Hand-over after the visit to a toy maker

They want a wind-up flipping ladybug toy for their pocket-money range. A child winds it by hand and sets it down. It then runs forward, throws a backward somersault, lands the right way up, spins on the spot and starts again, all without being touched. There must be no battery. The somersault is what sells it in the shop, so one that fails is a return.

What they need:

- 300,000 a year.
- At least three somersaults from one full winding, and at least 5 seconds of action.
- A small child must manage the winding: no more than five full turns, and no more than 30 N mm at the fingers.
- It must fit a display pocket 55 mm long, 60 mm wide and 40 mm high, with everything that sticks out.
- No more than 20 g.
- It has to look like a ladybug from above and from the front: glossy red domed back, face, feet and feelers. Their decorating line adds the black and white.
- Indoor use on smooth tables and hard floors. It will fall off tables, so it should still work after a fall from 0.75 m.
- For ages three and up, to EN 71.
- When a toy fails the end-of-line trial, an assembler must be able to open it with a hand tool, change the works and close it again without marking the outside.

Nothing else mounts on it or plugs into it.

The customer has a tool room, plastics moulding, blow moulding, stamping, painting and pad printing, sewing, and hand assembly lines. Regular suppliers cover electronics, castings, turned and headed parts, springs, rubber, sintered parts, fasteners and packaging.

---

Positions are in mm from the floor, with x rearward and the face toward −x. Forces, speeds and the mass are estimates until samples run.

**1. What a somersault asks for**

I plan for 17.7 g, a weight of 0.174 N. With the centre of mass about 13 mm up and near the axle, the body must pitch about 70° before it falls over its tail. A table fall brings 0.174 × 750 = 130 N mm. Stopped within 1 mm, that is about 130 N on one wheel. The wheel's middle is 6.8 mm out from the bearing, and 130 × 6.8 / 0.33 = 2,700 MPa would bend the 1.5 mm axle. So two ribs of the shell end 0.2 mm above each wheel to take the blow. Between its rounded edges the tread is 2.8 mm wide, so with their whole feet bearing, the ribs would carry 130 / (2 × 0.6 × 2.8) = 39 MPa, barely under the 40 or so that ABS bears. But the flat feet meet the round wheel at one edge first, so they must follow its curve and have more area. The ribs run out to the side wall, which steadies them. Drop trials must show whether their feet hold, and whether that gap saves the axle and doesn't rub. A fall on the knob is worse: its middle is 15.5 mm out from the spin cam's hub, and 130 × 15.5 / 0.33 = 6,100 MPa would bend the winding shaft. The knob needs a stop of its own on shell or chassis.

**2. A lever from the tail rears the toy**

- An arm on the winding shaft would be simplest. But with the body pitched 70°, that shaft is about 34 mm above the floor, and the shell has less than 23 mm over it. The arm could not turn inside.
- A lever pivoted at the tail (x 17.1, z 9.5) stays near the floor as the body rises. Its bar lies 26.3 mm further forward, ahead of the wheels. At rest it is also the front skid.

With the whole weight on the bar, the lever needs 0.174 × 26.3 = 4.6 N mm. A link pulls its 4.6 mm crank, whose effective arm is 3.8 mm at the start: 4.6 / 3.8 = 1.2 N. The cam tooth drags the link at up to 4.5 mm radius, which is 5.4 N mm. I allow 6.0 N mm with friction and a return spring. The tooth slips off at 78° of lever travel, and that coil spring draws lever and link back.

**3. One turn of the winding shaft is one performance**

Both cams turn with the winding shaft. The flip catch is above it and the spin lever's sole below, so flip and spin come in turn. Gearing the cams up 2:1 would give more flips but halve their torque, and the toy would stall with the spring still at 12 N mm.

In winding, the tooth's back lifts the sprung catch and passes under it.

**4. A spring that still flips on the third turn**

The strip is 0.15 × 4 mm stainless 301, about 380 mm long:

- Rate: 2π × 200,000 × 0.001125 / 380 = 3.7 N mm per turn.
- With one turn of preload and four of winding: 18.6 N mm.
- Mean stress: 6 × 18.6 / (4 × 0.15²) = 1,240 MPa, and an estimated 1,420 at the worst place, against 1,900 MPa strip.

Wherever the cam stands at the start, the third flip begins with at least two turns of torque, 7.4 N mm, and ends about a quarter turn later with 6.5, against 6.0 needed. A 0.12 mm strip of that length would begin it with 3.8 and fail. After four turns the coils close and stop the knob.

A fourth flip begins with only 3.7 to 7.4 N mm, so it may fail, and that is a return. Since the arbor ties cam to spring, the chamber must be narrowed until the run-down coils rest on its wall with the tooth just short of the catch; samples must settle its width and show how far the stopping place strays from toy to toy. The fourth flip then begins with 1.9 × 3.7 = 7.0 N mm and ends with 1.65 × 3.7 = 6.1. That is barely the 6.0 needed, so samples must also show whether lever or strip has to change.

**5. Running forward at a speed one can watch**

The wheels must turn the same way as the shaft, so there are two meshes: 32:8 and 24:8, a step-up of 12. At 33 rpm on the shaft, the 15 mm wheels turn at 400 rpm and run about 0.3 m/s.

The spring offers up to 18.6 / 12 = 1.6 N mm at the axle. At a friction of 0.3 the floor takes only 0.3 × 0.174 × 7.5 = 0.39. The surplus, and all of it when the wheels are in the air, needs a brake. A fan of 4 mm radius at 1,000 rpm meets about 0.1 Pa of air pressure, which is nothing. So two more meshes drive a ten-tooth star at 30 times shaft speed, and a zinc rocker chatters on it. I expect 20 to 40 rpm on the shaft.

The largest tooth load is at the first mesh: 18.6 / 6.4 = 2.9 N. Acetal and nylon alternate at every mesh. A springy pawl on the arbor drives the first gear and clicks over it in winding.

**6. Spinning without steering**

Steered wheels would need a pivot and a linkage. Instead, a lobe pushes a leg down beside the left wheel, to about 1 mm below the tread. That wheel lifts, and the right one drives the toy round the tip. The tip carries about 0.1 N, so this costs the shaft under 1 N mm.

**7. A back that rolls on**

On a flat back the toy would have to tip once more over an edge, so the shell is a full dome. Its wall is 1.4 mm, thinned to 1.1 at the crown to keep weight low. I estimate that the centre of mass stands 27 mm high over the tail and needs 23 to pass the nose. A toy that completes its stroke should therefore roll through.

**8. Opening it without a mark**

Snap hooks would have to be pried at the glossy rim. Two 1.7 × 6 screws from below hold shell and chassis, their heads sunk in wells. The shell's slot for the winding shaft is open at the rim, so the shell lifts off over it. Thin pillars and ribs in the shell hold down the motor, lever and link. One rib ends 0.1 mm over the return spring's post, less than its 0.18 wire, so the eye can't jump off.

The motor is a unit of three ABS layers, 28.9 × 16.8 × 12.2 mm, pressed together on pins. It is exchanged whole.

**How the pieces are made**

- Shell, chassis, motor case, wheels and knob: injection-moulded ABS. The shell parts at the waist, where it is widest, and its gate is on a foot.
- Gears, arbor, cams, levers and link: injection-moulded acetal or nylon. On gears, arbor and cams the gates sit in notches or on free ends, off the thrust faces.
- Antennae: one soft TPE moulding.
- Rocker: die-cast zinc, for inertia.
- Winding shaft and axle: 23MnB4 wire, headed where stepped, knurled under the hubs.
- Mainspring: coiled strip, hooked at both ends. Return spring: coiled stainless 304 wire.
- Bought: two tapping screws.
- There are no cables or hoses; the cams do the sequencing.

**Order of assembly**

1. Press the knob on the winding shaft, and the pinion on the axle up to its collar.
2. Load the mainspring into its case and press on the partition.
3. Stand arbor, gears, rocker and axle in the partition, grease them, and press on the gear case.
4. Fit the spin lever and spin cam, press the shaft through into the arbor, then add the flip cam and wheels.
5. Lay the flip lever in the chassis's open forks and lower the motor in.
6. Fit the link, return spring and antennae.
7. Lower the shell, drive the screws, and try run, flip and spin.

For service, reverse steps 7 to 5.

**Check against the brief**

- No battery: met; the mainspring drives everything.
- Run, flip, landing and spin without being touched: not met on the last flip until the spring's chamber is narrowed; then to be tested on smooth tables and hard floors, whose friction of 0.3 is assumed.
- Three somersaults: to be tested; 6.5 N mm or more against an estimated 6.0.
- 5 seconds: to be tested; four turns at 20 to 40 rpm last 6 to 12 s.
- Winding: four of the five turns allowed, once the narrowed chamber keeps the preload; as drawn, that turn can run out too, which leaves no margin. The spring takes 19 of the 30 N mm; clicks and friction are to be tested.
- Size: met, about 47 × 53 × 35 mm over antennae, feet and knob, in a pocket of 55 × 60 × 40.
- Mass: 17.7 g by estimate; to be weighed.
- Looks: met in form, with the markings left to the decorating line.
- Fall from 0.75 m: missed as drawn, since the winding shaft bends; to be tested, with the shell's ribs as stops above the wheels, when these have better feet and the knob its stop.
- EN 71: to be tested.
- Opening and closing: met, with two screws from below.
- 300,000 a year: the processes suit it, but cavities, cycle times and assembly hours are still to be worked out; tools not costed.

Trade-offs I accept:

- The toy lands by momentum. Laid on its back, it stays there.
- There is no stop switch; the child holds the wheels.

Still open: nothing limits the torque if the knob is forced backward or the toy is pushed along, and either can break the train. Knob and axle pinion need couplings that slip before the teeth give.

**A weak last flip**

In the model that follows, the run-down coils still stand clear of the chamber wall. That holds up the toy's release.

design.py (build123d, millimetres) builds the pieces and their assembly, and ends with product, the parts list, where each made piece names the folder of its shop programs. Its other words: bodies: what moves as one, the first standing still; joins: how the copies of a body hold; joints: a tree, each at 0 in the pose drawn; lifted: off the floor for this move; stops: copies that meet at the end of a range; couples: gears, screws, belts and cables; followers: pushed along until they touch; plucks: bent aside at the tip; rolls: how it runs on the floor; springs: their two ends; order: each copy with the way it comes from, and how far; show: about six seconds of the product at work; along: threaded on before the wire is fixed; pushed: stays until it is moved on; yearly: how many are made in a year; spec: the ratings, loads, sizes and flows of such a product; turn: leaves its place by turning; drives: what moves each axis. Part 1 of 2:

FILE: design.py
"""Wind-up flipping ladybug. The face looks toward -x, the knob toward -y, the floor is z = 0.

The clockwork is drawn in side view, as seen from the knob: a piece's x is the toy's x, its y is the height, and its z
points at the knob. Running down, the winding shaft and the wheels turn anticlockwise in that view.
"""

import functools
import math

from build123d import *


# Fits
PLAY = 0.15  # seats of motor and chassis
RUN = 0.1  # bearings of the clockwork over their shafts
END_PLAY = 0.15  # at each end of a shaft
GAP = 0.2  # between pieces that slide past each other
PRESS, PIN_PRESS = 0.02, 0.1  # hubs under the wire, whose knurl stands higher, and sockets under their moulded pins
LEAD_IN, MOUTH = 0.25, 0.2  # on pins and hubs, and on bearings and journals
DRAFT = 0.6  # degrees, on ribs, bosses and bores

# Shell
RIM_Z, WAIST_Z, DOME_X = 3.0, 5.5, 1.9  # the mould parts at the waist, where the dome is widest
NOSE, TAIL, HALF_WIDTH, DOME_HEIGHT = 24.0, 23.6, 21.2, 29.3  # from the middle of the waist
FULL_NOSE, FULL_TAIL, FULL_SIDE, FULL_FACE = 2.5, 2.15, 2.1, 2.3  # 2 would be an ellipse
WALL, CROWN_WALL, INNER_LEAN = 1.4, 1.1, 0.02  # thinner at the crown, which keeps the weight low
SKIRT_IN, RIM_RADIUS = 0.3, 0.4
VALLEY_DEPTH, VALLEY_HALF = 0.7, 1.8  # between the wing cases and round the face
FLARE_HALF, FLARE_HEIGHT = 5.0, 22.0  # the wing cases part toward the tail
FACE_HALF, FACE_HEIGHT, FACE_BULGE = 11.2, 18.4, 0.3
FOOT_D, FEET = 3.7, [(-16.4, 15.6), (1.8, 22.0), (18.2, 16.1)]
CHIN_X, CHIN_CORNER_X, CHIN_HALF, NOTCH_WIDTH = -21.7, -20.5, 6.9, 4.6
SLOT_WIDTH, SLOT_MOUTH, SLOT_TOP, SLOT_CORNER = 3.2, 3.5, 14.3, 0.5
BOSS_D, PILOT_D, SHELL_DRAFT = 3.4, 1.45, 0.5  # the bosses are cored up to the dome
BLADE = 0.6  # pillars at their feet: thin, so that they leave no sink in the gloss
STOP_AT, STOP_WIDTH = 1.5, 9.0  # two ribs over each wheel: how far before and behind the axle, and their width, which reaches into the side wall
RIB, RIB_CORNER = 1.1, 0.3

# Chassis
PLATE, LIP_TOP = 1.1, 5.0
DECK_Z = RIM_Z + PLATE
WHEEL_SLOT, WHEEL_SLOT_Y = (17.6, 6.0), 13.0
RECESS_FRONT, RAMP_END, RECESS_REAR, RECESS_HALF, RECESS_WALL = 0.2, 11.8, 20.8, 4.4, 1.2
TIP_SLOT, TIP_SLOT_X = (7.6, 2.7), -2.6
SKID_AT, SKID_D, SKID_HEIGHT = (18.2, -6.9), 2.4, 1.1
SCREWS = [(14.3, -11.9), (-13.3, 10.3)]
SCREW_D, SCREW_LENGTH, SCREW_POINT, SCREW_TIP_D = 1.7, 6, 1.35, 0.3
SCREW_HEAD_D, SCREW_HEAD_HEIGHT, SCREW_HEAD_EDGE, CROSS_WIDTH, CROSS_DEPTH = 3.2, 1.4, 0.5, 0.4, 0.9
WELL_D, WELL_DEPTH = 3.7, 3.8
WELL_TOP = RIM_Z + WELL_DEPTH + PLATE
CRADLE_TOP, CRADLE_X, CRADLE_WIDTH = 6.6, -16.45, 8.0
FORK_WALL, FORK_TOP, LIP = 1.3, 11.3, 1.0
CHEEKS = [(-7.8, 2.0, LIP_TOP), (5.5, 3.0, 8.0)]  # x, length and top
KEEPER_WIDTH = 3.0
REST_X, REST_THICK, REST_LIP = -3.1, 1.2, 2.4  # the post on which the link's nose slides
PANELS, PANEL_DEPTH = [(-16.2, 0, 4.4, 12.0), (11.6, 7.1, 16.0, 4.2)], 0.1  # sunk fields of the underside: x, y, length and width

# Antennae
STALK_D, BALL_D = 1.9, 3.9
STRAP_X, STRAP_WIDTH, STRAP_HEIGHT, STRAP_CORNER = -18.2, 1.4, 1.3, 0.5
STRAP_PINCH, STRAP_KEY, GRIP_WIDTH = 0.1, 2.0, 5.0  # the strap is wedged between two ribs, and keyed in the rear one
STALK_Z = WAIST_Z - STALK_D / 2
STALK = [(-18.4, 8.0, STALK_Z), (-20.3, 9.9, STALK_Z), (-21.1, 12.5, 5.0), (-21.1, 15.5, 6.5), (-20.6, 17.9, 8.6)]

# Shafts, wheels and knob
SHAFT_D, SHAFT_START, SHAFT_LENGTH = 1.5, -2.5, 30.0
AXLE_END_D, AXLE_SEAT, AXLE_COLLAR_D, AXLE_COLLAR = 1.3, 2.9, 2.2, 0.5  # the ends' knurls pass through pinion and bearings
WHEEL_D, WHEEL_WIDTH, WHEEL_TRACK, WHEEL_WALL, WHEEL_EDGE, WHEEL_CROWN = 15.0, 4.0, 25.8, 1.1, 0.6, 0.1
HUB_D, HUB_LENGTH, DISH_LEAN = 3.4, 3.7, 0.1
KNOB_D, KNOB_LENGTH, KNOB_NECK_D, KNOB_NECK, KNOB_SHOULDER, KNOB_EDGE = 6.0, 8.2, 5.0, 2.2, 0.7, 1.0
KNOB_RIBS, KNOB_RIB_DEPTH, KNOB_RIB_R = 24, 0.2, 0.35
KNOB_START = 21.2
WINDER = Vector(-8.9, 12.2)
AXLE = Vector(0.7, WHEEL_D / 2)

# Gear train: 12 to 1 up to the wheels, 30 to 1 up to the escape wheel; it is greased before the case is closed
MODULE, FINE_MODULE, SHIFT, BACKLASH = 0.4, 0.35, 0.35, 0.1  # the fine teeth drive the escape wheel
WHEEL_TIP, PINION_TIP, TIP_ROOM = 0.75, 1.3, 0.3  # in modules; the contact ratio stays over 1.1 with all play taken up
CLUTCH_TEETH, MIDDLE_TEETH, THIRD_TEETH, PINION_TEETH = 32, 24, 20, 8
THIRD_ANGLE, ESCAPE_ANGLE, ROCKER_ANGLE = -19, 92, -20  # each shaft as seen from the one before
JOURNAL_D, JOURNAL_LENGTH, SHOULDER_D, PINION_HUB_D = 1.2, 1.45, 2.0, 3.1
MIDDLE_WIDTH, THIRD_WIDTH, STAR_WIDTH = 1.1, 0.9, 1.1
STAR_TEETH, STAR_TIP, STAR_ROOT, STAR_LAND = 10, 3.1, 2.25, 2  # flat flanks, which push both pallets out at 35 degrees or more
ROCKER_REACH, ROCKER_ROOT, ROCKER_ARM, ROCKER_SWING = 4.4, 1.2, 0.8, 9  # the star's roots bank the swing
PALLET_SPAN, PALLET_AT, PALLET_LENGTH, PALLET_R = 2.5, 3.1, 0.9, 0.25
BOB_D, BOB_HEEL, BOB_TOE = 1.4, Vector(-1.3, -5.4), Vector(-5.4, -6.6)  # from the rocker's pivot

# One-way clutch
RATCHET_TEETH, RATCHET_CREST, RATCHET_ROOT, CREST_LAND = 12, 4.5, 5.1, 4
CLUTCH_WIDTH, CLUTCH_WEB, CLUTCH_BOSS, CLUTCH_HUB_D = 2.35, 0.85, 0.15, 4.4
PAWL_ROOT, PAWL_TIP, PAWL_SPAN, PAWL_LASH = 3.8, 4.55, 96, 4  # two straight struts: radii, and degrees
PAWL_ARM, PAWL_NOSE, PAWL_SPOKE, PAWL_HUB_D = 0.65, 0.5, 1.0, 3.6
HEEL_AT, HEEL_LAG, HEEL_D, PAWL_CORNER = 1.3, 55, 2.0, 0.35  # each spoke leans on a heel behind it, and its strut bends from a round root

# Arbor: it keys both cams and the mainspring to each other
ARBOR_D, ARBOR_NOTCH, FLIP_JOURNAL_D, FLIP_FLAT, FLIP_SEAT = 4.8, 1.1, 2.8, 1.0, 2.2
SPIN_JOURNAL_D, DOG_LENGTH = 3.2, 1.2

# Mainspring: extra-hard strip (1900 MPa), worked at 1250 MPa in the mean and 1420 at most
STRIP, STRIP_WIDTH, HALF_COILS, INNER_PITCH, OUTER_PITCH, COIL_OUTER = 0.15, 4.0, 24, 0.52, 0.25, 6.75
HOOK_R, HOOK_ANGLE, TAB = 0.65, 105, 0.4  # inner hook, behind an undercut nose of the arbor
HOOK_TOP, HOOK_LEG, HOOK_WALL, HOOK_SLOT = 20.1, 4.0, 1.1, 0.9  # outer hook, trapped in a slot so that it can't open
WIND_TURNS = 4

# Motor case
CASE_HALF, CASE_WALL, BEARING_WALL, LID_WALL, CASE_CORNER, ROOM_CORNER = 6.1, 1.1, 1.3, 1.0, 1.6, 0.3
CASE_FRONT, CASE_FRONT_CORNER, CASE_REAR, CASE_TOP = -16.9, -15.8, 12.0, 20.9
CASE_RAMP_X, CASE_RAMP_ANGLE, CASE_BEVEL = 1.5, 24, 2.4  # the underside rises over the flip lever
GEAR_JOINT, SPRING_JOINT, PARTITION = -1.7, 0.9, 1.1
TONGUE_X, TONGUE_WIDTH, TONGUE_LENGTH = 2.5, 4.5, 1.6  # of the partition, let into the top of the gear case
CHAMBER_R, JOURNAL_RELIEF = 7.0, 0.9
CASE_PINS, PIN_D, PIN_LENGTH, PIN_NOSE, PIN_BOSS_D = [(-14.2, 19.1), (-14.2, 5.7), (10.5, 12.0)], 1.2, 2.8, 0.9, 2.9
FLOOR, CEILING, LID = BEARING_WALL - CASE_HALF, SPRING_JOINT - PARTITION, CASE_HALF - LID_WALL
TEETH_IN, LAYER_GAP = 0.1, 0.25  # teeth end short of the shoulders, and wheels that overlap stand apart
PASS_GAP = 0.5  # teeth that pass each other out of mesh stand further apart than both shafts can float
LOW_PLANE, TOP_PLANE = FLOOR + END_PLAY + TEETH_IN, CEILING - END_PLAY - TEETH_IN  # where teeth begin and end
HUB_PLANE = LOW_PLANE + MIDDLE_WIDTH + LAYER_GAP  # where the axle pinion's teeth end and its hub begins
MID_PLANE = HUB_PLANE + PASS_GAP  # underside of clutch gear and third gear
STAR_PLANE = TOP_PLANE - STAR_WIDTH
GATE_NOTCH, GATE_SUNK = 1.0, 0.5  # keeps a gate's scar off a thrust face
OUTSIDE = CASE_HALF + GAP  # where cams, link and spin lever begin

# Flip lever, link, cam and return spring
PIVOT = Vector(17.1, 9.5)
KNEE, BAR_X, BAR_D = Vector(0.9, 2.0), -9.2, 2.2
PADDLE_WIDTH, PADDLE_THICK, PADDLE_RIDGE, ARM_WIDTH, WRIST_THICK, ARM_THICK, ARM_RIB = 8.4, 1.3, 0.5, 4.4, 1.5, 2.2, 0.5
LEVER_HUB_D, TRUNNION_D = 3.0, 2.0
CRANK, CRANK_LEAN, CRANK_THICK, CRANK_EYE_D, LINK_PIN_D = 4.6, 35, 1.4, 3.1, 1.4
FLIP_RANGE = 85  # to the lever's stop; the cam lets go at 78, and the toy falls over its tail from 69
LINK_THICK, LINK_DEPTH, LINK_KNEE_X, COLLAR_D, LINK_PIN_LENGTH = 1.5, 2.0, 5.4, 2.0, 2.0
CATCH_AT, CATCH_LAND, CATCH_NOSE, CATCH_HOOK, CATCH_LIFT = WINDER + Vector(2.4, 2.65), 0.6, 2.7, 0.35, 4  # it lifts by degrees
TOOTH_R, TOOTH_NOSE, TOOTH_FACE, TOOTH_RAKE, TOOTH_BACK, TOOTH_ANGLE = 4.5, 0.2, 1.5, 50, 110, 30
FLIP_CAM_R, FLIP_CAM_THICK, CAM_HUB = 2.2, 1.9, 1.5
POST_D, LINK_POST = 1.2, Vector(LINK_KNEE_X, 9.5)  # low, so that the spring also holds the catch down
BARB, BARB_D, BARB_THICK = Vector(-0.7, -0.3), 0.8, 0.8  # keeps the front eye on
COIL_D, COIL_WIRE, COIL_Y = 2.2, 0.18, 9.2
ANCHOR, ANCHOR_ROOM, ANCHOR_TOP = Vector(18.6, 10.0), 0.9, 11.5  # the rear eye is drawn down its post, toward a shoulder
CAP_X, CAP_LENGTH = 16.7, 5.4  # a rib of the shell over that post, beside the link's end through its whole stroke

# Spin lever and cam
SPIN_PIVOT, SPIN_PIN_D, SPIN_EYE_D, SPIN_ARM, SPIN_THICK = Vector(4.5, 12.2), 2.0, 4.0, 2.8, 2.0
RING_WALL, RING_CORNER, SOLE_TILT, LEG_RANGE = 1.4, 0.4, -6, 13
RING_FRONT, RING_REAR = 1.0, 0.4  # the ring is drawn out fore and aft, so that the lobe never presses toward the pivot
SPIN_KNEE, SPIN_TIP, SPIN_TIP_D, SPIN_LEG = Vector(-2.5, 4.6), Vector(-5.0, 1.3), 1.5, 2.0
SPIN_CAM_R, SPIN_CAM_THICK, LOBE_R, LOBE_NOSE, LOBE_ANGLE = 2.6, 2.6, 5.6, 1.2, 20
RING_R = LOBE_R + PLAY

UP = (Align.CENTER, Align.CENTER, Align.MIN)


def polar(r, degrees):
    return Vector(r * math.cos(math.radians(degrees)), r * math.sin(math.radians(degrees)))


def bearing(way):
    return math.degrees(math.atan2(way.Y, way.X))


def centres(wheel, module=MODULE):
    return module * (wheel + PINION_TEETH) / 2


def meshed(wheel_at, wheel_teeth, wheel_turn, pinion_at):
    """The turn at which a pinion's gap faces its wheel's tooth."""
    line = bearing(pinion_at - wheel_at)
    return line + 180 + 180 / PINION_TEETH + (line - wheel_turn) * wheel_teeth / PINION_TEETH


FIRST_MESH, AXLE_MESH, SPAN = centres(CLUTCH_TEETH), centres(MIDDLE_TEETH), (AXLE - WINDER).length
MIDDLE_ANGLE = bearing(AXLE - WINDER) + math.degrees(math.acos((FIRST_MESH**2 + SPAN**2 - AXLE_MESH**2) / (2 * FIRST_MESH * SPAN)))
MIDDLE = WINDER + polar(FIRST_MESH, MIDDLE_ANGLE)
THIRD = MIDDLE + polar(AXLE_MESH, THIRD_ANGLE)
ESCAPE = THIRD + polar(centres(THIRD_TEETH, FINE_MODULE), ESCAPE_ANGLE)
ROCKER = ESCAPE + polar(ROCKER_REACH, ROCKER_ANGLE)
MIDDLE_TURN = meshed(WINDER, CLUTCH_TEETH, 0, MIDDLE)
AXLE_TURN = meshed(MIDDLE, MIDDLE_TEETH, MIDDLE_TURN, AXLE)
THIRD_TURN = meshed(MIDDLE, MIDDLE_TEETH, MIDDLE_TURN, THIRD)
ESCAPE_TURN = meshed(THIRD, THIRD_TEETH, THIRD_TURN, ESCAPE)

LINK_PIN = PIVOT + polar(CRANK, 90 - CRANK_LEAN)
LINK_STROKE = LINK_PIN.X - (PIVOT + polar(CRANK, 90 - CRANK_LEAN + FLIP_RANGE)).X
LINK_OUTER = OUTSIDE + LINK_THICK
LINK_UNDER = WINDER.Y + TOOTH_R + 2 * GAP
BARB_UNDER = COIL_Y + 2 * COIL_WIRE
PILLAR_X = REST_X + 2 * REST_THICK
STOP_Z = AXLE.Y + math.sqrt((WHEEL_D / 2 + GAP) ** 2 - (STOP_AT - BLADE / 2) ** 2)  # leaves the gap at the ribs' near edges
PILLARS = [  # hang from the shell: x, y, length, width, height of the foot
    (PIVOT.X, 0, 2.4, BLADE, PIVOT.Y + LEVER_HUB_D / 2 + GAP),  # keeps the flip lever in its forks
    (PILLAR_X, OUTSIDE + LINK_THICK / 2 + 0.3, BLADE, 2.0, LINK_UNDER + LINK_DEPTH + 1.7),  # keeps the link behind the lip of its post
    (-2.0, 0, 10.0, BLADE, CASE_TOP),  # a rib under the spine holds the motor down
    (CAP_X, COIL_Y - BLADE / 2, CAP_LENGTH, BLADE, ANCHOR_TOP + RUN),  # a rib keeps the return spring on its post and the link in the crank
    # ribs over the wheels take the blow of a fall before the axle bends
    *[(AXLE.X + end * STOP_AT, way * (WHEEL_TRACK - WHEEL_WIDTH + STOP_WIDTH) / 2, BLADE, STOP_WIDTH, STOP_Z) for end in (1, -1) for way in (1, -1)],
]
COIL_WAY = (LINK_POST - ANCHOR).normalized()
COIL_END = POST_D / 2 + COIL_WIRE  # how far each eye reaches past the middle of its post
COIL_LENGTH = (LINK_POST - ANCHOR).length + 2 * COIL_END


def side(at=Vector(), z=0.0, turn=0.0):
    """The place of a piece that is drawn in side view."""
    return Location(Plane.XZ) * Location((at.X, at.Y, z), (0, 0, turn))


def spot(at, z=0.0):
    """A point of the side view in the toy's frame."""
    return [at.X, -z, at.Y]


def web(a, a_d, b, b_d):
    """Two discs and the web between their tangents."""
    lean = math.degrees(math.acos((a_d - b_d) / 2 / (b - a).length))
    left, right = polar(0.5, bearing(b - a) + lean), polar(0.5, bearing(b - a) - lean)
    with BuildSketch() as outline:
        Polygon(a + right * a_d, b + right * b_d, b + left * b_d, a + left * a_d, align=None)
        for at, d in ((a, a_d), (b, b_d)):
            with Locations(at):
                Circle(d / 2)
    return outline.sketch


def peg(d, length, lead_in=LEAD_IN, nose=None):
    """A pin on z = 0 with a lead-in at its tip, which may be drawn out to a long nose."""
    with BuildPart() as pin:
        with BuildSketch(Plane.XZ):
            Polygon((0, 0), (d / 2, 0), (d / 2, length - (nose or lead_in)), (d / 2 - lead_in, length), (0, length), align=None)
        revolve(axis=Axis.Z)
    return pin.part


def bore(d, mouth, end, lead_in=LEAD_IN, taper=0):
    """A hole along z with a lead-in at its mouth."""
    r, way, narrower = d / 2, math.copysign(1, end - mouth), abs(end - mouth) * math.tan(math.radians(taper))
    with BuildPart() as hole:
        with BuildSketch(Plane.XZ):
            Polygon((0, mouth), (r + lead_in, mouth), (r, mouth + way * lead_in), (r - narrower, end), (0, end), align=None)
        revolve(axis=Axis.Z)
    return hole.part


def drafted(outline, z_from, z_to):
    """A prism that narrows from its first face on."""
    start = Plane((0, 0, z_from), z_dir=(0, 0, z_to - z_from))
    with BuildPart() as prism:
        extrude(Plane.XY.offset(z_from) * outline, amount=abs(z_to - z_from), dir=start.z_dir)
        draft(prism.faces().filter_by(Axis.Z, reverse=True), neutral_plane=start, angle=DRAFT)
    return prism.part


# Shell, chassis and antennae


def dome_point(around, up, inside=False):
    """The skin, or the face inside it, in a direction from the middle of the waist; around is 0 at the nose."""
    u, v, w = -math.cos(up) * math.cos(around), math.cos(up) * math.sin(around), math.sin(up)
    length, full = (NOSE, FULL_NOSE) if u < 0 else (TAIL, FULL_TAIL)
    profile = ((abs(u) / (length - WALL * inside)) ** full + (w / (DOME_HEIGHT - CROWN_WALL * inside)) ** full) ** (1 / full)
    r = (profile**FULL_SIDE + (abs(v) / (HALF_WIDTH - WALL * inside)) ** FULL_SIDE) ** (-1 / FULL_SIDE)
    y, h = abs(r * v), r * w
    if u < 0:
        past_face = (((y / FACE_HALF) ** FULL_FACE + (h / FACE_HEIGHT) ** FULL_FACE) ** (1 / FULL_FACE) - 1) * FACE_HEIGHT
        past_spine = math.hypot(y, min(past_face, 0))
    else:
        past_face, past_spine = TAIL, max(y - FLARE_HALF * max(1 - (h / FLARE_HEIGHT) ** 2, 0), 0)

    def bank(distance):
        return 1 - math.exp(-((abs(distance) / (VALLEY_HALF * (1 + inside))) ** 3))

    rise = bank(past_face if past_face < 0 else past_face * (1 - h / DOME_HEIGHT / 2)) * bank(past_spine)
    r -= VALLEY_DEPTH * (1 - rise) * ((1 + w) / 2 if inside else 1)
    if inside:
        r -= INNER_LEAN * h * (1 - h / DOME_HEIGHT)
    elif past_face < 0:
        r += FACE_BULGE * rise * h / FACE_HEIGHT
    return Vector(DOME_X + r * u, r * v, WAIST_Z + r * w)


def level(up, inside=False, count=160):
    """Points all round the dome, closer together at nose and tail, beginning on the right side between two feet."""
    turns = [2 * math.pi * (i / count + 0.3) for i in range(count)]
    return [dome_point(t - 0.22 * math.sin(2 * t) - 0.1 * math.sin(t), math.radians(up), inside) for t in turns]


def skirt(z, inward, inside=False, count=160):
    """The waist's outline, drawn in and set at another height."""
    middle = Vector(DOME_X, 0, WAIST_Z)
    return [p - (p - middle).normalized() * inward + Vector(0, 0, z - WAIST_Z) for p in level(0, inside, count)]


def ring(points):
    return Wire([Edge.make_spline(points, periodic=True, parameters=list(range(len(points) + 1)))])


@functools.cache
def dome(inside=False):
    """The solid dome, or the room in it, lofted through rings from the rim to the crown."""
    count, steps = (80, 28) if inside else (160, 52)
    rings = [level(88 * k / steps, inside, count) for k in range(steps + 1)]
    rings[-1] = [Vector(p.X, p.Y, rings[-1][0].Z) for p in rings[-1]]
    drop = WAIST_Z - RIM_Z + 0.5 * inside
    parts = (1, 2 / 3, 1 / 3)
    below = [skirt(WAIST_Z - drop * f, -INNER_LEAN * drop * f if inside else SKIRT_IN * f * f, inside, count) for f in parts]
    return Solid.make_loft([ring(points) for points in below + rings])


@functools.cache
def shell_skin():
    """The dome with its rounded rim and six ball feet."""
    with BuildPart() as skin:
        add(dome())
        fillet(skin.faces().sort_by(Axis.Z)[0].edges(), RIM_RADIUS)
        with Locations(*[Plane((x, s * y, WAIST_Z), x_dir=(0, 0, 1), z_dir=(x - DOME_X, s * y, 0)) for x, y in FEET for s in (1, -1)]):
            Sphere(FOOT_D / 2)
    return skin.part


def knob_slot():
    with BuildPart() as slot:
        with BuildSketch(Plane.XZ.offset(HALF_WIDTH + WALL)) as outline:
            add(web(Vector(WINDER.X, 0), SLOT_MOUTH, Vector(WINDER.X, SLOT_TOP - SLOT_WIDTH / 2), SLOT_WIDTH))
            with Locations((WINDER.X, RIM_Z - 0.05)):
                Rectangle(2 * SLOT_MOUTH, RIM_Z, align=(Align.CENTER, Align.MAX))
            fillet([v for v in outline.vertices() if abs(v.Y - RIM_Z) < 0.1 and abs(v.X - WINDER.X) < SLOT_WIDTH], SLOT_CORNER)
        extrude(amount=-5 * WALL)
    return slot.part


def chin_relief():
    """The step under the face, and a notch for an antenna at each side of it."""
    with BuildPart() as relief:
        with BuildSketch(Plane.XY.offset(WAIST_Z)):
            with BuildLine():
                ThreePointArc((CHIN_CORNER_X, -CHIN_HALF), (CHIN_X, 0), (CHIN_CORNER_X, CHIN_HALF))
                half = [(CHIN_CORNER_X, CHIN_HALF), (CHIN_CORNER_X + 3, CHIN_HALF - 1), (CHIN_CORNER_X + 5, CHIN_HALF + NOTCH_WIDTH - 2), (CHIN_X, CHIN_HALF + NOTCH_WIDTH + 2), (CHIN_X - 2, CHIN_HALF)]
                Polyline(*half, *[(x, -y) for x, y in reversed(half)])
            make_face()
        extrude(amount=WAIST_Z, dir=(0, 0, -1))
    return relief.part


@functools.cache
def shell_room():
    """The room in the shell, less the bosses, pillars and ribs that hang into it."""
    with BuildPart() as room:
        add(dome(inside=True))
        with BuildSketch(Plane.XY.offset(WELL_TOP)):  # screw bosses
            with Locations(*SCREWS):
                Circle(BOSS_D / 2)
        extrude(amount=DOME_HEIGHT, taper=-SHELL_DRAFT, mode=Mode.SUBTRACT)
        for x, y, length, width, foot in PILLARS:
            with BuildSketch(Plane.XY.offset(foot)):
                with Locations((x, y)):
                    RectangleRounded(length, width, BLADE / 3)
            extrude(amount=DOME_HEIGHT, taper=-SHELL_DRAFT, mode=Mode.SUBTRACT)
        for x, y in SCREWS:  # pilot holes, which core the bosses out up to the dome and end in its slant
            point, normal = max(dome(inside=True).find_intersection_points(Axis((x, y, 0), (0, 0, 1))), key=lambda hit: hit[0].Z)
            pilot = Pos(x, y) * bore(PILOT_D, WELL_TOP, DOME_HEIGHT, taper=SHELL_DRAFT)
            add(pilot.split(Plane(point, z_dir=normal), keep=Keep.BOTTOM))
    return room.part


def make_shell():
    """One red moulding with its face and feet, which the maker paints."""
    with BuildPart() as shell:
        add(shell_skin())
        add(knob_slot(), mode=Mode.SUBTRACT)
        add(chin_relief(), mode=Mode.SUBTRACT)
        add(shell_room(), mode=Mode.SUBTRACT)
    return shell.part


def deck(inward):
    """The chassis's outline, that far inside the shell's rim."""
    return Face(ring(skirt(0, inward, inside=True, count=80)))


def ramp_z(x):
    return DECK_Z + (x - CASE_RAMP_X) * math.tan(math.radians(CASE_RAMP_ANGLE))


def fork_walls():
    """The walls of the lever's recess: a ramp and a stop for the motor's tail, and a fork for each trunnion."""
    top, length, fork = FORK_TOP, RECESS_REAR - RECESS_FRONT, TRUNNION_D / 2 + FORK_WALL
    with BuildPart() as walls:
        with BuildSketch(Plane.XY.offset(DECK_Z)):
            with Locations((RECESS_FRONT, 0)):
                Rectangle(length + RECESS_WALL, 2 * (RECESS_HALF + RECESS_WALL), align=(Align.MIN, Align.CENTER))
        extrude(amount=top - DECK_Z, taper=DRAFT)
        with BuildSketch(Plane.XZ):
            front, rear = CASE_REAR + PLAY, RECESS_REAR + 2 * RECESS_WALL
            Polygon((0, DECK_Z), (CASE_RAMP_X, DECK_Z), (front, ramp_z(front)), (front + GAP / 2, top), (0, top), align=None)
            add(web(PIVOT, TRUNNION_D + GAP, PIVOT + Vector(0, 2 * TRUNNION_D), TRUNNION_D + 3 * GAP))
            Polygon((PIVOT.X + fork, top), (rear, LIP_TOP + PLATE), (rear, top), align=None)
        extrude(amount=2 * RECESS_HALF, both=True, mode=Mode.SUBTRACT)
    return walls.part


def under_ramp(below, half):
    """The room under the ramp, up to that far below its top; it deepens toward the tail."""
    with BuildPart() as room:
        with BuildSketch(Plane.XZ):
            front, rear = RECESS_FRONT - PLATE, RAMP_END + GAP
            Polygon((front, 0), (front, DECK_Z - below), (CASE_RAMP_X, DECK_Z - below), (rear, ramp_z(rear) - below), (rear + 0.6, 0), align=None)
        extrude(amount=half, both=True)
        draft(room.faces().filter_by(Axis.Y), neutral_plane=Plane.XY.offset(RIM_Z), angle=DRAFT)
    return room.part


def link_rest():
    """A post beside the motor: the link's nose slides on its step, between the motor and its lip."""
    inner, outer, top = CASE_HALF + PLAY + GAP, LINK_OUTER + GAP, LINK_UNDER + REST_LIP
    with BuildPart() as rest:
        with BuildSketch(Plane.XY.offset(top)):
            with Locations((REST_X, inner)):
                RectangleRounded(REST_THICK, outer + LIP - inner, RIB_CORNER, align=(Align.CENTER, Align.MIN))
        extrude(amount=top - DECK_Z, dir=(0, 0, -1), taper=-DRAFT)
        with BuildSketch(Plane.YZ.offset(REST_X)):
            Polygon((0, LINK_UNDER), (outer, LINK_UNDER), (outer, top - 2 * LEAD_IN), (outer + 2 * LEAD_IN, top), (0, top), align=None)
        extrude(amount=REST_THICK, both=True, mode=Mode.SUBTRACT)
    return rest.part


def spring_post():
    """A plain pin on a shoulder. The return spring's eye drops over it, and the shell's rib leaves less room above it than the wire needs."""
    r, seat, top = POST_D / 2, ANCHOR.Y - ANCHOR_ROOM - DECK_Z, ANCHOR_TOP - DECK_Z
    with BuildPart() as post:
        with BuildSketch(Plane.XZ):
            Polygon((0, 0), (POST_D, 0), (POST_D - GAP, seat), (r, seat), (r, top - LEAD_IN), (r - LEAD_IN, top), (0, top), align=None)
        revolve(axis=Axis.Z)
    return post.part


def panels():
    with BuildPart() as fields:
        with BuildSketch(Plane.XY.offset(RIM_Z)):
            for x, y, length, width in PANELS:
                with Locations((x, y)):
                    RectangleRounded(length, width, RIB_CORNER)
        extrude(amount=PANEL_DEPTH)
    return fields.part


def make_chassis():
    with BuildPart() as chassis:
        with BuildSketch(Plane.XY.offset(RIM_Z)):
            add(deck(PLAY))
        extrude(amount=LIP_TOP - RIM_Z)
        with BuildSketch(Plane.XY.offset(DECK_Z)):  # leaves a lip, which is open where the antennae pass
            add(deck(PLAY + LIP))
            with Locations((CHIN_X, 0)):
                Rectangle(2 * (CASE_FRONT_CORNER - CHIN_X), 2 * (CHIN_HALF + NOTCH_WIDTH))
        extrude(amount=LIP_TOP, mode=Mode.SUBTRACT)
        add(fork_walls())
        with BuildSketch(Plane.XY.offset(DECK_Z)):  # stop for the motor's nose, parted for the key of the antennae's strap
            behind, half = STRAP_X + (STRAP_WIDTH - STRAP_PINCH) / 2, (CRADLE_WIDTH - STRAP_KEY - RUN) / 2
            with Locations(*[(behind, way * (CRADLE_WIDTH - half) / 2) for way in (1, -1)]):
                RectangleRounded(CRADLE_X - behind, half, RIB_CORNER, align=(Align.MIN, Align.CENTER))
        extrude(amount=CRADLE_TOP - DECK_Z)
        with BuildSketch(Plane.XY.offset(DECK_Z)):  # rib in front of the strap
            with Locations((STRAP_X - (STRAP_WIDTH - STRAP_PINCH) / 2, 0)):
                RectangleRounded(LIP, GRIP_WIDTH, RIB_CORNER, align=(Align.MAX, Align.CENTER))
        extrude(amount=STRAP_HEIGHT + 2 * LEAD_IN)
        chamfer(chassis.faces(Select.LAST).sort_by(Axis.Z)[-1].edges(), LEAD_IN)
        add(link_rest())
        for x, length, top in CHEEKS:  # on both sides of the motor
            with BuildSketch(Plane.XY.offset(DECK_Z)):
                with Locations(*[(x, way * (CASE_HALF + PLAY + RIB / 2)) for way in (1, -1)]):
                    RectangleRounded(length, RIB, RIB_CORNER)
            extrude(amount=top - DECK_Z, taper=DRAFT)
        with BuildSketch(Plane.XY.offset(DECK_Z)):  # keeps the spin lever on its pin
            with Locations((SPIN_PIVOT.X, -(OUTSIDE + SPIN_THICK + GAP))):
                RectangleRounded(KEEPER_WIDTH, RECESS_WALL, RIB_CORNER, align=(Align.CENTER, Align.MAX))
        extrude(amount=SPIN_PIVOT.Y + SPIN_PIN_D / 2 - DECK_Z, taper=DRAFT)
        with Locations((ANCHOR.X, COIL_Y, DECK_Z)):  # post of the return spring
            add(spring_post())
        with BuildSketch(Plane.XY.offset(DECK_Z)):  # towers over the screws' wells
            with Locations(*SCREWS):
                Circle(WELL_D / 2 + LIP)
        extrude(amount=WELL_TOP - DECK_Z, taper=DRAFT)
        with BuildSketch(Plane.XY.offset(RIM_Z)):
            with Locations(SKID_AT):
                Circle(SKID_D / 2)
        extrude(amount=-SKID_HEIGHT)
        fillet(chassis.edges().sort_by(Axis.Z)[0], SKID_HEIGHT - 0.1)
        with BuildSketch(Plane.XY.offset(RIM_Z)):  # openings for wheels, spin lever and flip lever
            with Locations((AXLE.X, WHEEL_SLOT_Y), (AXLE.X, -WHEEL_SLOT_Y)):
                Rectangle(*WHEEL_SLOT)
            with Locations((TIP_SLOT_X, -OUTSIDE - SPIN_THICK / 2)):
                Rectangle(*TIP_SLOT)
            with Locations((RAMP_END, 0)):
                Rectangle(RECESS_REAR - RAMP_END, 2 * RECESS_HALF, align=(Align.MIN, Align.CENTER))
            with Locations((RECESS_FRONT, 0)):
                Rectangle(RECESS_REAR - RECESS_FRONT, ARM_WIDTH + 2 * GAP, align=(Align.MIN, Align.CENTER))
        extrude(amount=PIVOT.Y, taper=-DRAFT, mode=Mode.SUBTRACT)
        add(under_ramp(PLATE + 0.1, RECESS_HALF), mode=Mode.SUBTRACT)
        add(panels(), mode=Mode.SUBTRACT)
        with BuildSketch(Plane.XY.offset(RIM_Z)):
            with Locations(*SCREWS):
                Circle(WELL_D / 2)
        extrude(amount=WELL_DEPTH, taper=DRAFT, mode=Mode.SUBTRACT)
        with Locations(*[(x, y, RIM_Z) for x, y in SCREWS]):
            Cylinder(SCREW_D / 2 + GAP, WELL_TOP, align=UP, mode=Mode.SUBTRACT)
    return chassis.part


def make_antennae():
    """Both feelers in one soft moulding; the strap between them lies behind the chin."""
    with BuildPart() as antennae:
        with BuildLine() as stalk:
            Spline(*STALK)
        with BuildSketch(Plane(stalk.line @ 0, z_dir=stalk.line % 0)):
            Circle(STALK_D / 2)
        sweep()
        with Locations(Plane(STALK[-1], z_dir=stalk.line % 1)):
            Sphere(BALL_D / 2)
        mirror(about=Plane.XZ)
        with BuildSketch(Plane.XY.offset(DECK_Z)):
            with Locations((STRAP_X, 0)):
                RectangleRounded(STRAP_WIDTH, 2 * STALK[0][1] + STALK_D, STRAP_CORNER)
                Rectangle(STRAP_WIDTH, STRAP_KEY, align=(Align.MIN, Align.CENTER))
        extrude(amount=STRAP_HEIGHT)
        extrude(deck(0), amount=DECK_Z, dir=(0, 0, 1), mode=Mode.SUBTRACT)
    return antennae.part


def make_screw():
    with BuildPart() as screw:
        with BuildSketch(Plane.XZ) as section:
            r, head = SCREW_D / 2, SCREW_HEAD_D / 2
            Polygon((0, -SCREW_LENGTH), (SCREW_TIP_D / 2, -SCREW_LENGTH), (r, SCREW_POINT - SCREW_LENGTH), (r, 0), (head, 0), (head, SCREW_HEAD_HEIGHT), (0, SCREW_HEAD_HEIGHT), align=None)
            fillet(section.vertices().group_by(Axis.Y)[-1].sort_by(Axis.X)[-1], SCREW_HEAD_EDGE)
        revolve(axis=Axis.Z)
        with BuildSketch(Plane.XY.offset(SCREW_HEAD_HEIGHT)):  # cross recess
            Rectangle(SCREW_D, CROSS_WIDTH)
            Rectangle(CROSS_WIDTH, SCREW_D)
        extrude(amount=-CROSS_DEPTH, mode=Mode.SUBTRACT)
    return screw.part


# Motor case


def case_outline(inward=0.0):
    with BuildSketch() as outline:
        with BuildLine():
            low, high = (CASE_FRONT_CORNER, DECK_Z), (CASE_FRONT_CORNER, CASE_TOP)
            Polyline(low, (CASE_RAMP_X, DECK_Z), (CASE_REAR, ramp_z(CASE_REAR)), (CASE_REAR, CASE_TOP - CASE_BEVEL), (CASE_REAR - CASE_BEVEL, CASE_TOP), high)
            ThreePointArc(high, (CASE_FRONT, (DECK_Z + CASE_TOP) / 2), low)
        make_face()
        fillet(outline.vertices(), CASE_CORNER)
        if inward:
            offset(amount=-inward)
    return outline.sketch


def gear_room():
    with BuildSketch() as room:
        add(case_outline(CASE_WALL))
        with Locations(*CASE_PINS):
            Circle(PIN_BOSS_D / 2, mode=Mode.SUBTRACT)
        fillet([v for v in room.vertices() if any(abs(math.dist((v.X, v.Y), pin) - PIN_BOSS_D / 2) < 0.01 for pin in CASE_PINS)], ROOM_CORNER)
    return room.sketch


def bearings(mouth, end, winder_d, axle_d=SHAFT_D + RUN, train=True):
    with BuildPart() as holes:
        for at, d in [(WINDER, winder_d), (AXLE, axle_d)] + [(at, JOURNAL_D + RUN) for at in (MIDDLE, THIRD, ESCAPE, ROCKER) if train]:
            with Locations(at):
                add(bore(d, mouth, end, MOUTH))
    return holes.part


def pin_sockets(mouth, end):
    """Six-sided, so that the partition's round pins bite on the flats and have room to flow into the corners."""
    with BuildPart() as sockets:
        with BuildSketch(Plane.XY.offset(mouth)):
            with Locations(*CASE_PINS):
                RegularPolygon((PIN_D - PIN_PRESS) / 2, 6, major_radius=False)
        extrude(amount=end - mouth)
        with Locations(*CASE_PINS):
            add(bore(PIN_D - 2 * PIN_PRESS, mouth, end, MOUTH))
    return sockets.part


def tongue(gap=0.0):
    """The partition's tongue, or its notch with that gap round it."""
    with BuildPart() as lug:
        with BuildSketch(Plane.XY.offset(GEAR_JOINT)):
            with Locations((TONGUE_X, CASE_TOP - CASE_WALL / 2)):
                Rectangle(TONGUE_WIDTH + 2 * gap, CASE_WALL + 4 * gap)
        extrude(amount=-TONGUE_LENGTH - gap, taper=3)
    return lug.part


def make_gear_case():
    with BuildPart() as case:
        add(drafted(case_outline(), GEAR_JOINT, -CASE_HALF))
        add(drafted(gear_room(), GEAR_JOINT, FLOOR), mode=Mode.SUBTRACT)
        add(bearings(FLOOR, -CASE_HALF, FLIP_JOURNAL_D + RUN), mode=Mode.SUBTRACT)
        add(pin_sockets(GEAR_JOINT, -CASE_HALF), mode=Mode.SUBTRACT)
        add(tongue(GAP), mode=Mode.SUBTRACT)
    return case.part


def make_partition():
    with BuildPart() as partition:
        with BuildSketch(Plane.XY.offset(GEAR_JOINT)):
            add(case_outline())
        extrude(amount=SPRING_JOINT - GEAR_JOINT)
        with BuildSketch(Plane.XY.offset(GEAR_JOINT)):
            add(gear_room())
        extrude(amount=CEILING - GEAR_JOINT, mode=Mode.SUBTRACT)
        add(bearings(CEILING, SPRING_JOINT, ARBOR_D + 2 * GAP), mode=Mode.SUBTRACT)
        with Locations(*[(x, y, SPRING_JOINT) for x, y in CASE_PINS], *[Location((x, y, GEAR_JOINT), (180, 0, 0)) for x, y in CASE_PINS]):
            add(peg(PIN_D, PIN_LENGTH, nose=PIN_NOSE))
        add(tongue())
    return partition.part


HOOK_AT = Vector(WINDER.X + CHAMBER_R + HOOK_WALL / 2, HOOK_TOP)
HOOK_WINDOW = HOOK_WALL + 2 * HOOK_SLOT


def spring_rooms():
    """The spring's chamber, square at its upper rear quarter, and the empty room behind it. The mainspring is hooked over
    the wall between them, under a window in the top, and its end lies in a slot behind that wall."""
    with BuildSketch() as rooms:
        add(gear_room())
        with Locations(WINDER):
            Circle(CHAMBER_R + HOOK_WALL, mode=Mode.SUBTRACT)
            Rectangle(2 * CHAMBER_R, 3 * CHAMBER_R, align=(Align.MAX, Align.CENTER), mode=Mode.SUBTRACT)
            Rectangle(CHAMBER_R + HOOK_WALL, 2 * CHAMBER_R, align=Align.MIN, mode=Mode.SUBTRACT)
        fillet(rooms.vertices().sort_by(Axis.X)[0], CASE_WALL / 2)
        with Locations(WINDER):
            Circle(CHAMBER_R)
            Rectangle(CHAMBER_R, CHAMBER_R, align=Align.MIN)
        with Locations((HOOK_AT.X, CASE_TOP)):
            Rectangle(HOOK_WINDOW, 2 * HOOK_WINDOW - CASE_WALL)
        backing = HOOK_AT + Vector((HOOK_WINDOW + CASE_WALL) / 2, 0)
        add(web(HOOK_AT - Vector(0, HOOK_LEG), HOOK_WALL, HOOK_AT, HOOK_WALL), mode=Mode.SUBTRACT)
        add(web(backing - Vector(0, HOOK_LEG + CASE_WALL / 2), CASE_WALL, backing, CASE_WALL), mode=Mode.SUBTRACT)
    return rooms.sketch


def make_spring_case():
    with BuildPart() as case:
        add(drafted(case_outline(), SPRING_JOINT, CASE_HALF))
        add(drafted(spring_rooms(), SPRING_JOINT, LID), mode=Mode.SUBTRACT)
        with Locations(WINDER):  # lead-in of the chamber
            add(bore(2 * CHAMBER_R - 2 * GAP, SPRING_JOINT, LID, MOUTH + GAP), mode=Mode.SUBTRACT)
        with Locations((MIDDLE.X, MIDDLE.Y, SPRING_JOINT)):  # clears the middle gear's journal and its gate's scar
            Box(2 * HOOK_WALL, JOURNAL_D + 2 * GAP, JOURNAL_RELIEF, align=UP, mode=Mode.SUBTRACT)
        add(bearings(LID, CASE_HALF, SPIN_JOURNAL_D + RUN, train=False), mode=Mode.SUBTRACT)
        add(pin_sockets(SPRING_JOINT, CASE_HALF), mode=Mode.SUBTRACT)
        with Locations((SPIN_PIVOT.X, SPIN_PIVOT.Y, CASE_HALF)):
            add(peg(SPIN_PIN_D, GAP + SPIN_THICK))
    return case.part


# Spring, clutch, gears and governor


def coil_radii():
    """The half coils of the run-down spring: open round the arbor, and lying close together toward the chamber's wall."""
    first, last = (ARBOR_D + STRIP) / 2, COIL_OUTER - STRIP / 2
    return [min(first + INNER_PITCH * i / 2, last - OUTER_PITCH * (HALF_COILS - i) / 2) for i in range(HALF_COILS)]


SPRING_TAIL = coil_radii()[0] + sum(2 * r * (-1) ** (i + 1) for i, r in enumerate(coil_radii()))  # where the last coil ends
OUTER_HOOK = CHAMBER_R + HOOK_WALL / 2 - SPRING_TAIL
OUTER_HOOK_Y = HOOK_TOP + (HOOK_WALL + STRIP) / 2 - OUTER_HOOK
ARBOR_NOSE = Vector(ARBOR_D / 2 - HOOK_R, 0)
SPRING_HEADING = 90 - HOOK_ANGLE
SPRING_TIP = ARBOR_NOSE + polar(HOOK_R + STRIP / 2, -HOOK_ANGLE) - polar(TAB, SPRING_HEADING)


def mainspring_moves():
    """The strip's middle line from its inner tip: a straight length, or (radius, degrees anticlockwise)."""
    coils = [(r, 180) for r in coil_radii()]
    return [TAB, (HOOK_R + STRIP / 2, HOOK_ANGLE), *coils, OUTER_HOOK_Y - WINDER.Y, (OUTER_HOOK, -180), HOOK_LEG]


def make_mainspring():
    with BuildPart() as spring:
        with BuildSketch():
            with BuildLine():
                ends = []
                for edge in (-STRIP / 2, STRIP / 2):
                    at, heading = SPRING_TIP + polar(edge, SPRING_HEADING + 90), SPRING_HEADING
                    ends.append(at)
                    for move in mainspring_moves():
                        if isinstance(move, tuple):
                            radius, turn = move
                            at = JernArc(at, polar(1, heading), radius - edge * math.copysign(1, turn), turn) @ 1
                            heading += turn
                        else:
                            at = Line(at, at + polar(move, heading)) @ 1
                    ends.append(at)
                Line(ends[0], ends[2])
                Line(ends[1], ends[3])
            make_face()
        extrude(amount=STRIP_WIDTH / 2, both=True)
    return spring.part


def gear_outline(count, module=MODULE):
    """Involute teeth at 20 degrees with round roots. Pinions are shifted out and wheels in; the backlash comes off the wheels."""
    pinion, pressure, step = count == PINION_TEETH, math.radians(20), 360 / count
    shift, high, deep = (SHIFT, PINION_TIP, WHEEL_TIP) if pinion else (-SHIFT, WHEEL_TIP, PINION_TIP)
    pitch = module * count / 2
    base, root, tip = pitch * math.cos(pressure), pitch - module * (deep + TIP_ROOM), pitch + module * high
    thickness = module * (math.pi / 2 + 2 * shift * math.tan(pressure)) - (0 if pinion else BACKLASH)

    def half(r):
        roll = math.acos(min(base / r, 1))
        return math.degrees(thickness / (2 * pitch) + math.tan(pressure) - pressure - math.tan(roll) + roll)

    foot = root + 0.9 * base * math.radians(step / 2 - half(base))  # where the root's round meets the flank
    low = max(base, foot) if base > foot + 0.05 else foot
    with BuildSketch() as gear:
        with BuildLine():
            for at in (step * i for i in range(count)):
                for way in (1, -1):
                    ThreePointArc(*[polar(r, at + way * half(r)) for r in (low, (low + tip) / 2, tip)])
                    if low > foot:
                        Line(polar(foot, at + way * half(foot)), polar(low, at + way * half(low)))
                Line(polar(tip, at - half(tip)), polar(tip, at + half(tip)))
                ThreePointArc(polar(foot, at + half(foot)), polar(root, at + step / 2), polar(foot, at + step - half(foot)))
        make_face()
    return gear.sketch


def layer(outline, z_from, z_to):
    with BuildPart() as prism:
        extrude(Plane.XY.offset(z_from) * outline, amount=z_to - z_from, dir=(0, 0, 1))
    return prism.part


def spindle():
    """A moulded shaft with a shoulder and a journal at each end; the journals reach through the walls."""
    with BuildPart() as shaft:
        with Locations((0, 0, FLOOR + END_PLAY)):
            Cylinder(SHOULDER_D / 2, CEILING - FLOOR - 2 * END_PLAY, align=UP)
        with Locations((0, 0, CEILING - END_PLAY), Location((0, 0, FLOOR + END_PLAY), (180, 0, 0))):
            add(peg(JOURNAL_D, JOURNAL_LENGTH, MOUTH))
    return shaft.part


WEB_PLANE = MID_PLANE + CLUTCH_WEB
PAWL_PLANE, PAWL_TOP = WEB_PLANE + CLUTCH_BOSS + RUN / 2, MID_PLANE + CLUTCH_WIDTH
ARBOR_START, ARBOR_END = -OUTSIDE - FLIP_SEAT, LID - END_PLAY


def clutch_notch():
    """Across the rim and one tooth."""
    with BuildPart() as notch:
        with Locations(Location((0, 0, PAWL_TOP), (0, 0, 360 / CLUTCH_TEETH))):
            Box(FIRST_MESH, GATE_NOTCH, GATE_SUNK, align=(Align.MIN, Align.CENTER, Align.MAX))
    return notch.part


def make_clutch_gear():
    """Loose on the arbor, on a long hub; the pawl lies in its ratchet."""
    pitch, start = 360 / RATCHET_TEETH, FLOOR + END_PLAY - RUN / 2
    with BuildPart() as gear:
        add(layer(gear_outline(CLUTCH_TEETH), MID_PLANE, PAWL_TOP))
        with BuildSketch(Plane.XY.offset(WEB_PLANE)):
            Polygon(*[polar(r, pitch * i + a) for i in range(RATCHET_TEETH) for r, a in ((RATCHET_ROOT, 0), (RATCHET_CREST, 0), (RATCHET_CREST, CREST_LAND))], align=None)
        extrude(amount=CLUTCH_WIDTH, mode=Mode.SUBTRACT)
        add(clutch_notch(), mode=Mode.SUBTRACT)
        with Locations((0, 0, start)):  # its end keeps the pawl off the web
            Cylinder(CLUTCH_HUB_D / 2, WEB_PLANE + CLUTCH_BOSS - start, align=UP)
        add(bore(FLIP_JOURNAL_D + RUN, WEB_PLANE + CLUTCH_BOSS, start, RUN), mode=Mode.SUBTRACT)
    return gear.part


def pawl_outline():
    """Two straight struts on spokes: running, they are pushed end on; winding, they bend and click over the ratchet."""
    root, heel = polar(PAWL_ROOT, -PAWL_SPAN), polar(HEEL_AT, -PAWL_SPAN - HEEL_LAG)
    with BuildSketch() as pawl:
        with PolarLocations(0, 2):
            add(web(heel, HEEL_D, root, PAWL_SPOKE))
            add(web(root, PAWL_ARM, polar(PAWL_TIP, -PAWL_LASH), PAWL_NOSE))
        Circle(PAWL_HUB_D / 2)
        corners = [polar(way * r, -PAWL_SPAN) for way in (1, -1) for r in (PAWL_HUB_D / 2, PAWL_ROOT - PAWL_SPOKE)]
        fillet([pawl.vertices().sort_by_distance(corner)[0] for corner in corners], PAWL_CORNER)
    return pawl.sketch


def flip_seat(d, flat):
    """The section of the arbor's end, with the flat that times the flip cam."""
    with BuildSketch() as seat:
        Circle(d / 2)
        with Locations((flat, 0)):
            Rectangle(d, d, align=(Align.MIN, Align.CENTER), mode=Mode.SUBTRACT)
    return seat.sketch


def dog_outline(gap=0.0):
    """The half of the spin cam's journal that reaches into the arbor and times the cam, or its pocket."""
    with BuildSketch() as dog:
        Circle(SPIN_JOURNAL_D / 2 + gap)
        with Locations((gap - GAP, 0)):
            Rectangle(ARBOR_D, ARBOR_D, align=(Align.MIN, Align.CENTER), mode=Mode.SUBTRACT)
    return dog.sketch


def make_arbor():
    """The drum takes the mainspring's inner hook. Beyond the pawl it is a journal, whose end carries the flip cam."""
    with BuildPart() as arbor:
        add(layer(pawl_outline(), PAWL_PLANE, PAWL_TOP))
        with BuildSketch(Plane.XZ):
            r, slim = ARBOR_D / 2, ARBOR_D / 2 - (ARBOR_END - PAWL_TOP) * math.tan(math.radians(DRAFT))
            Polygon((0, PAWL_TOP), (r, PAWL_TOP), (slim, ARBOR_END - LEAD_IN), (slim - LEAD_IN, ARBOR_END), (0, ARBOR_END), align=None)
        revolve(axis=Axis.Z)
        with Locations(Location((0, 0, PAWL_PLANE), (180, 0, 0))):
            add(peg(FLIP_JOURNAL_D, PAWL_PLANE - ARBOR_START))
        with Locations((FLIP_FLAT, 0, ARBOR_START)):
            Box(FLIP_JOURNAL_D, FLIP_JOURNAL_D, FLIP_SEAT + RUN, align=(Align.MIN, Align.CENTER, Align.MIN), mode=Mode.SUBTRACT)
        with BuildSketch(Plane.XY.offset(SPRING_JOINT - GAP)):  # notch with an undercut, rounded nose for the hook
            with Locations(Location(ARBOR_NOSE + polar(HOOK_R, -HOOK_ANGLE) - polar(TAB + 0.05, SPRING_HEADING), (0, 0, SPRING_HEADING))):
                Rectangle(ARBOR_D, ARBOR_NOTCH, align=(Align.MIN, Align.MAX))
            Polygon(ARBOR_NOSE, ARBOR_NOSE + polar(ARBOR_NOTCH, -HOOK_ANGLE), (ARBOR_D, -ARBOR_NOTCH), (ARBOR_D, 0), align=None)
            with Locations(ARBOR_NOSE):
                Circle(HOOK_R, mode=Mode.SUBTRACT)
        extrude(amount=ARBOR_END, mode=Mode.SUBTRACT)
        add(layer(dog_outline(RUN / 2), ARBOR_END - DOG_LENGTH - GAP, ARBOR_END), mode=Mode.SUBTRACT)
        add(bore(SHAFT_D - PRESS, ARBOR_END, SHAFT_START), mode=Mode.SUBTRACT)  # the wire stops on its floor
        with Locations((0, 0, ARBOR_START)):
            Cylinder(GATE_NOTCH / 2, GATE_SUNK, align=UP, mode=Mode.SUBTRACT)
    return arbor.part

def make_middle_gear():
    with BuildPart() as gear:
        add(spindle())
        add(layer(gear_outline(MIDDLE_TEETH), LOW_PLANE, LOW_PLANE + MIDDLE_WIDTH))
        add(layer(gear_outline(PINION_TEETH), LOW_PLANE + MIDDLE_WIDTH, TOP_PLANE))
    return gear.part


def make_third_gear():
    with BuildPart() as gear:
        add(spindle())
        add(layer(gear_outline(PINION_TEETH), LOW_PLANE, MID_PLANE))
        add(layer(gear_outline(THIRD_TEETH, FINE_MODULE), MID_PLANE, MID_PLANE + THIRD_WIDTH))
    return gear.part


COLLAR_PLANE = CEILING - END_PLAY - AXLE_COLLAR


def make_axle_pinion():
    """Pressed on hub first, up to the axle's collar."""
    start = FLOOR + END_PLAY
    with BuildPart() as pinion:
        add(layer(gear_outline(PINION_TEETH), start, HUB_PLANE))
        with Locations((0, 0, HUB_PLANE)):
            Cylinder(PINION_HUB_D / 2, COLLAR_PLANE - HUB_PLANE, align=UP)
        with Locations((0, 0, COLLAR_PLANE)):
            Box(PINION_HUB_D, GATE_NOTCH, GATE_SUNK, align=(Align.MIN, Align.CENTER, Align.MAX), mode=Mode.SUBTRACT)
        add(bore(SHAFT_D - PRESS, COLLAR_PLANE, start, MOUTH), mode=Mode.SUBTRACT)
    return pinion.part


def star_outline():
    pitch, first = 360 / STAR_TEETH, ROCKER_ANGLE - ESCAPE_TURN
    with BuildSketch() as star:
        Polygon(*[polar(r, first + pitch * i + a) for i in range(STAR_TEETH) for r, a in ((STAR_TIP, -STAR_LAND / 2), (STAR_TIP, STAR_LAND / 2), (STAR_ROOT, pitch / 2))], align=None)
    return star.sketch


def make_escape_wheel():
    with BuildPart() as wheel:
        add(spindle())
        add(layer(gear_outline(PINION_TEETH, FINE_MODULE), MID_PLANE - LAYER_GAP, STAR_PLANE))
        add(layer(star_outline(), STAR_PLANE, TOP_PLANE))
    return wheel.part


def rocker_outline():
    """An anchor whose pallets span two and a half teeth and move straight in and out, and a boot-shaped bob that gives it
    inertia: it holds the winding shaft to 20 to 40 rpm."""
    star, span = ESCAPE - ROCKER, PALLET_SPAN * 180 / STAR_TEETH
    with BuildSketch() as rocker:
        for way in (1, -1):
            pallet, elbow = (star + polar(r, ROCKER_ANGLE + way * span) for r in (PALLET_AT, PALLET_AT + PALLET_LENGTH))
            shoulder = star + polar(ROCKER_REACH, ROCKER_ANGLE + way * span * 2 / 3)
            add(web(Vector(), ROCKER_ROOT, shoulder, ROCKER_ARM + GAP))
            add(web(shoulder, ROCKER_ARM + GAP, elbow, ROCKER_ARM))
            add(web(elbow, ROCKER_ARM, pallet, 2 * PALLET_R))
        add(web(shoulder, ROCKER_ARM + GAP, BOB_HEEL, BOB_D))
        add(web(BOB_HEEL, BOB_D, BOB_TOE, BOB_D))
    return rocker.sketch


def make_rocker():
    with BuildPart() as rocker:
        add(spindle())
        add(layer(rocker_outline(), STAR_PLANE, TOP_PLANE))
    return rocker.part


# Shafts, wheels and knob


WHEEL_INNER = (WHEEL_TRACK - WHEEL_WIDTH) / 2


def winding_shaft_profile():
    r = SHAFT_D / 2
    return [(0, 0), (r - LEAD_IN, 0), (r, LEAD_IN), (r, SHAFT_LENGTH - LEAD_IN), (r - LEAD_IN, SHAFT_LENGTH), (0, SHAFT_LENGTH)]


def axle_profile():
    """Stepped down at both ends, with a collar for the pinion."""
    r, thin, collar, end = SHAFT_D / 2, AXLE_END_D / 2, AXLE_COLLAR_D / 2, WHEEL_INNER + AXLE_SEAT
    tip = [(r, WHEEL_INNER - 2 * LEAD_IN), (thin, WHEEL_INNER - LEAD_IN), (thin, end - LEAD_IN), (thin - LEAD_IN, end), (0, end)]
    middle = [(r, COLLAR_PLANE), (collar, COLLAR_PLANE), (collar, COLLAR_PLANE + AXLE_COLLAR), (r, COLLAR_PLANE + AXLE_COLLAR)]
    return [(x, -z) for x, z in reversed(tip)] + middle + tip


def wire_shaft(profile):
    with BuildPart() as shaft:
        with BuildSketch(Plane.XZ):
            Polygon(*profile, align=None)
        revolve(axis=Axis.Z)
    return shaft.part


def make_winding_shaft():
    return wire_shaft(winding_shaft_profile())


def make_wheel_axle():
    return wire_shaft(axle_profile())


def make_wheel():
    """Flat toward the motor, dished outside, with a slightly crowned tread."""
    r, half = WHEEL_D / 2, WHEEL_WIDTH / 2
    rim, dish, hub = r - WHEEL_CROWN, WHEEL_WALL - half, HUB_LENGTH - half
    with BuildPart() as wheel:
        with BuildSketch(Plane.XZ) as section:
            with BuildLine():
                ThreePointArc((rim, -half), (r, 0), (rim, half))
                Polyline((rim, half), (rim - WHEEL_WALL, half), (rim - WHEEL_WALL - DISH_LEAN, dish), (HUB_D / 2 + DISH_LEAN, dish), (HUB_D / 2, hub), (0, hub), (0, -half), (rim, -half))
            make_face()
            fillet(section.vertices().group_by(Axis.X)[-1], WHEEL_EDGE)
            fillet([v for v in section.vertices() if abs(v.Y - dish) < 0.01], WHEEL_EDGE)
        revolve(axis=Axis.Z)
        add(bore(AXLE_END_D - PRESS, -half, AXLE_SEAT - half), mode=Mode.SUBTRACT)  # the axle stops on its floor
    return wheel.part


def make_knob():
    r, depth = KNOB_D / 2, SHAFT_START + SHAFT_LENGTH - KNOB_START
    with BuildPart() as knob:
        with BuildSketch(Plane.XZ) as section:
            Polygon((0, 0), (KNOB_NECK_D / 2, 0), (KNOB_NECK_D / 2, KNOB_NECK - KNOB_SHOULDER), (r, KNOB_NECK), (r, KNOB_LENGTH), (0, KNOB_LENGTH), align=None)
            fillet([section.vertices().group_by(Axis.Y)[end].sort_by(Axis.X)[-1] for end in (0, -1)], KNOB_EDGE)
        revolve(axis=Axis.Z)
        with BuildSketch(mode=Mode.PRIVATE) as ribs:
            Polygon(*[polar(r - KNOB_RIB_DEPTH * (i % 2), 180 * i / KNOB_RIBS) for i in range(2 * KNOB_RIBS)], align=None)
            fillet(ribs.vertices(), KNOB_RIB_R)
        add(drafted(ribs.sketch, 0, KNOB_LENGTH + 1), mode=Mode.INTERSECT)
        add(bore(SHAFT_D - PRESS, 0, depth), mode=Mode.SUBTRACT)  # the wire stops on its floor
    return knob.part


# Flip and spin


def crank_outline():
    """The short arm, with the hole through which the link pulls it."""
    with BuildSketch() as crank:
        add(web(Vector(), LEVER_HUB_D - 2 * GAP, LINK_PIN - PIVOT, CRANK_EYE_D))
        with Locations(LINK_PIN - PIVOT):
            Circle((LINK_PIN_D + PLAY) / 2, mode=Mode.SUBTRACT)
    return crank.sketch
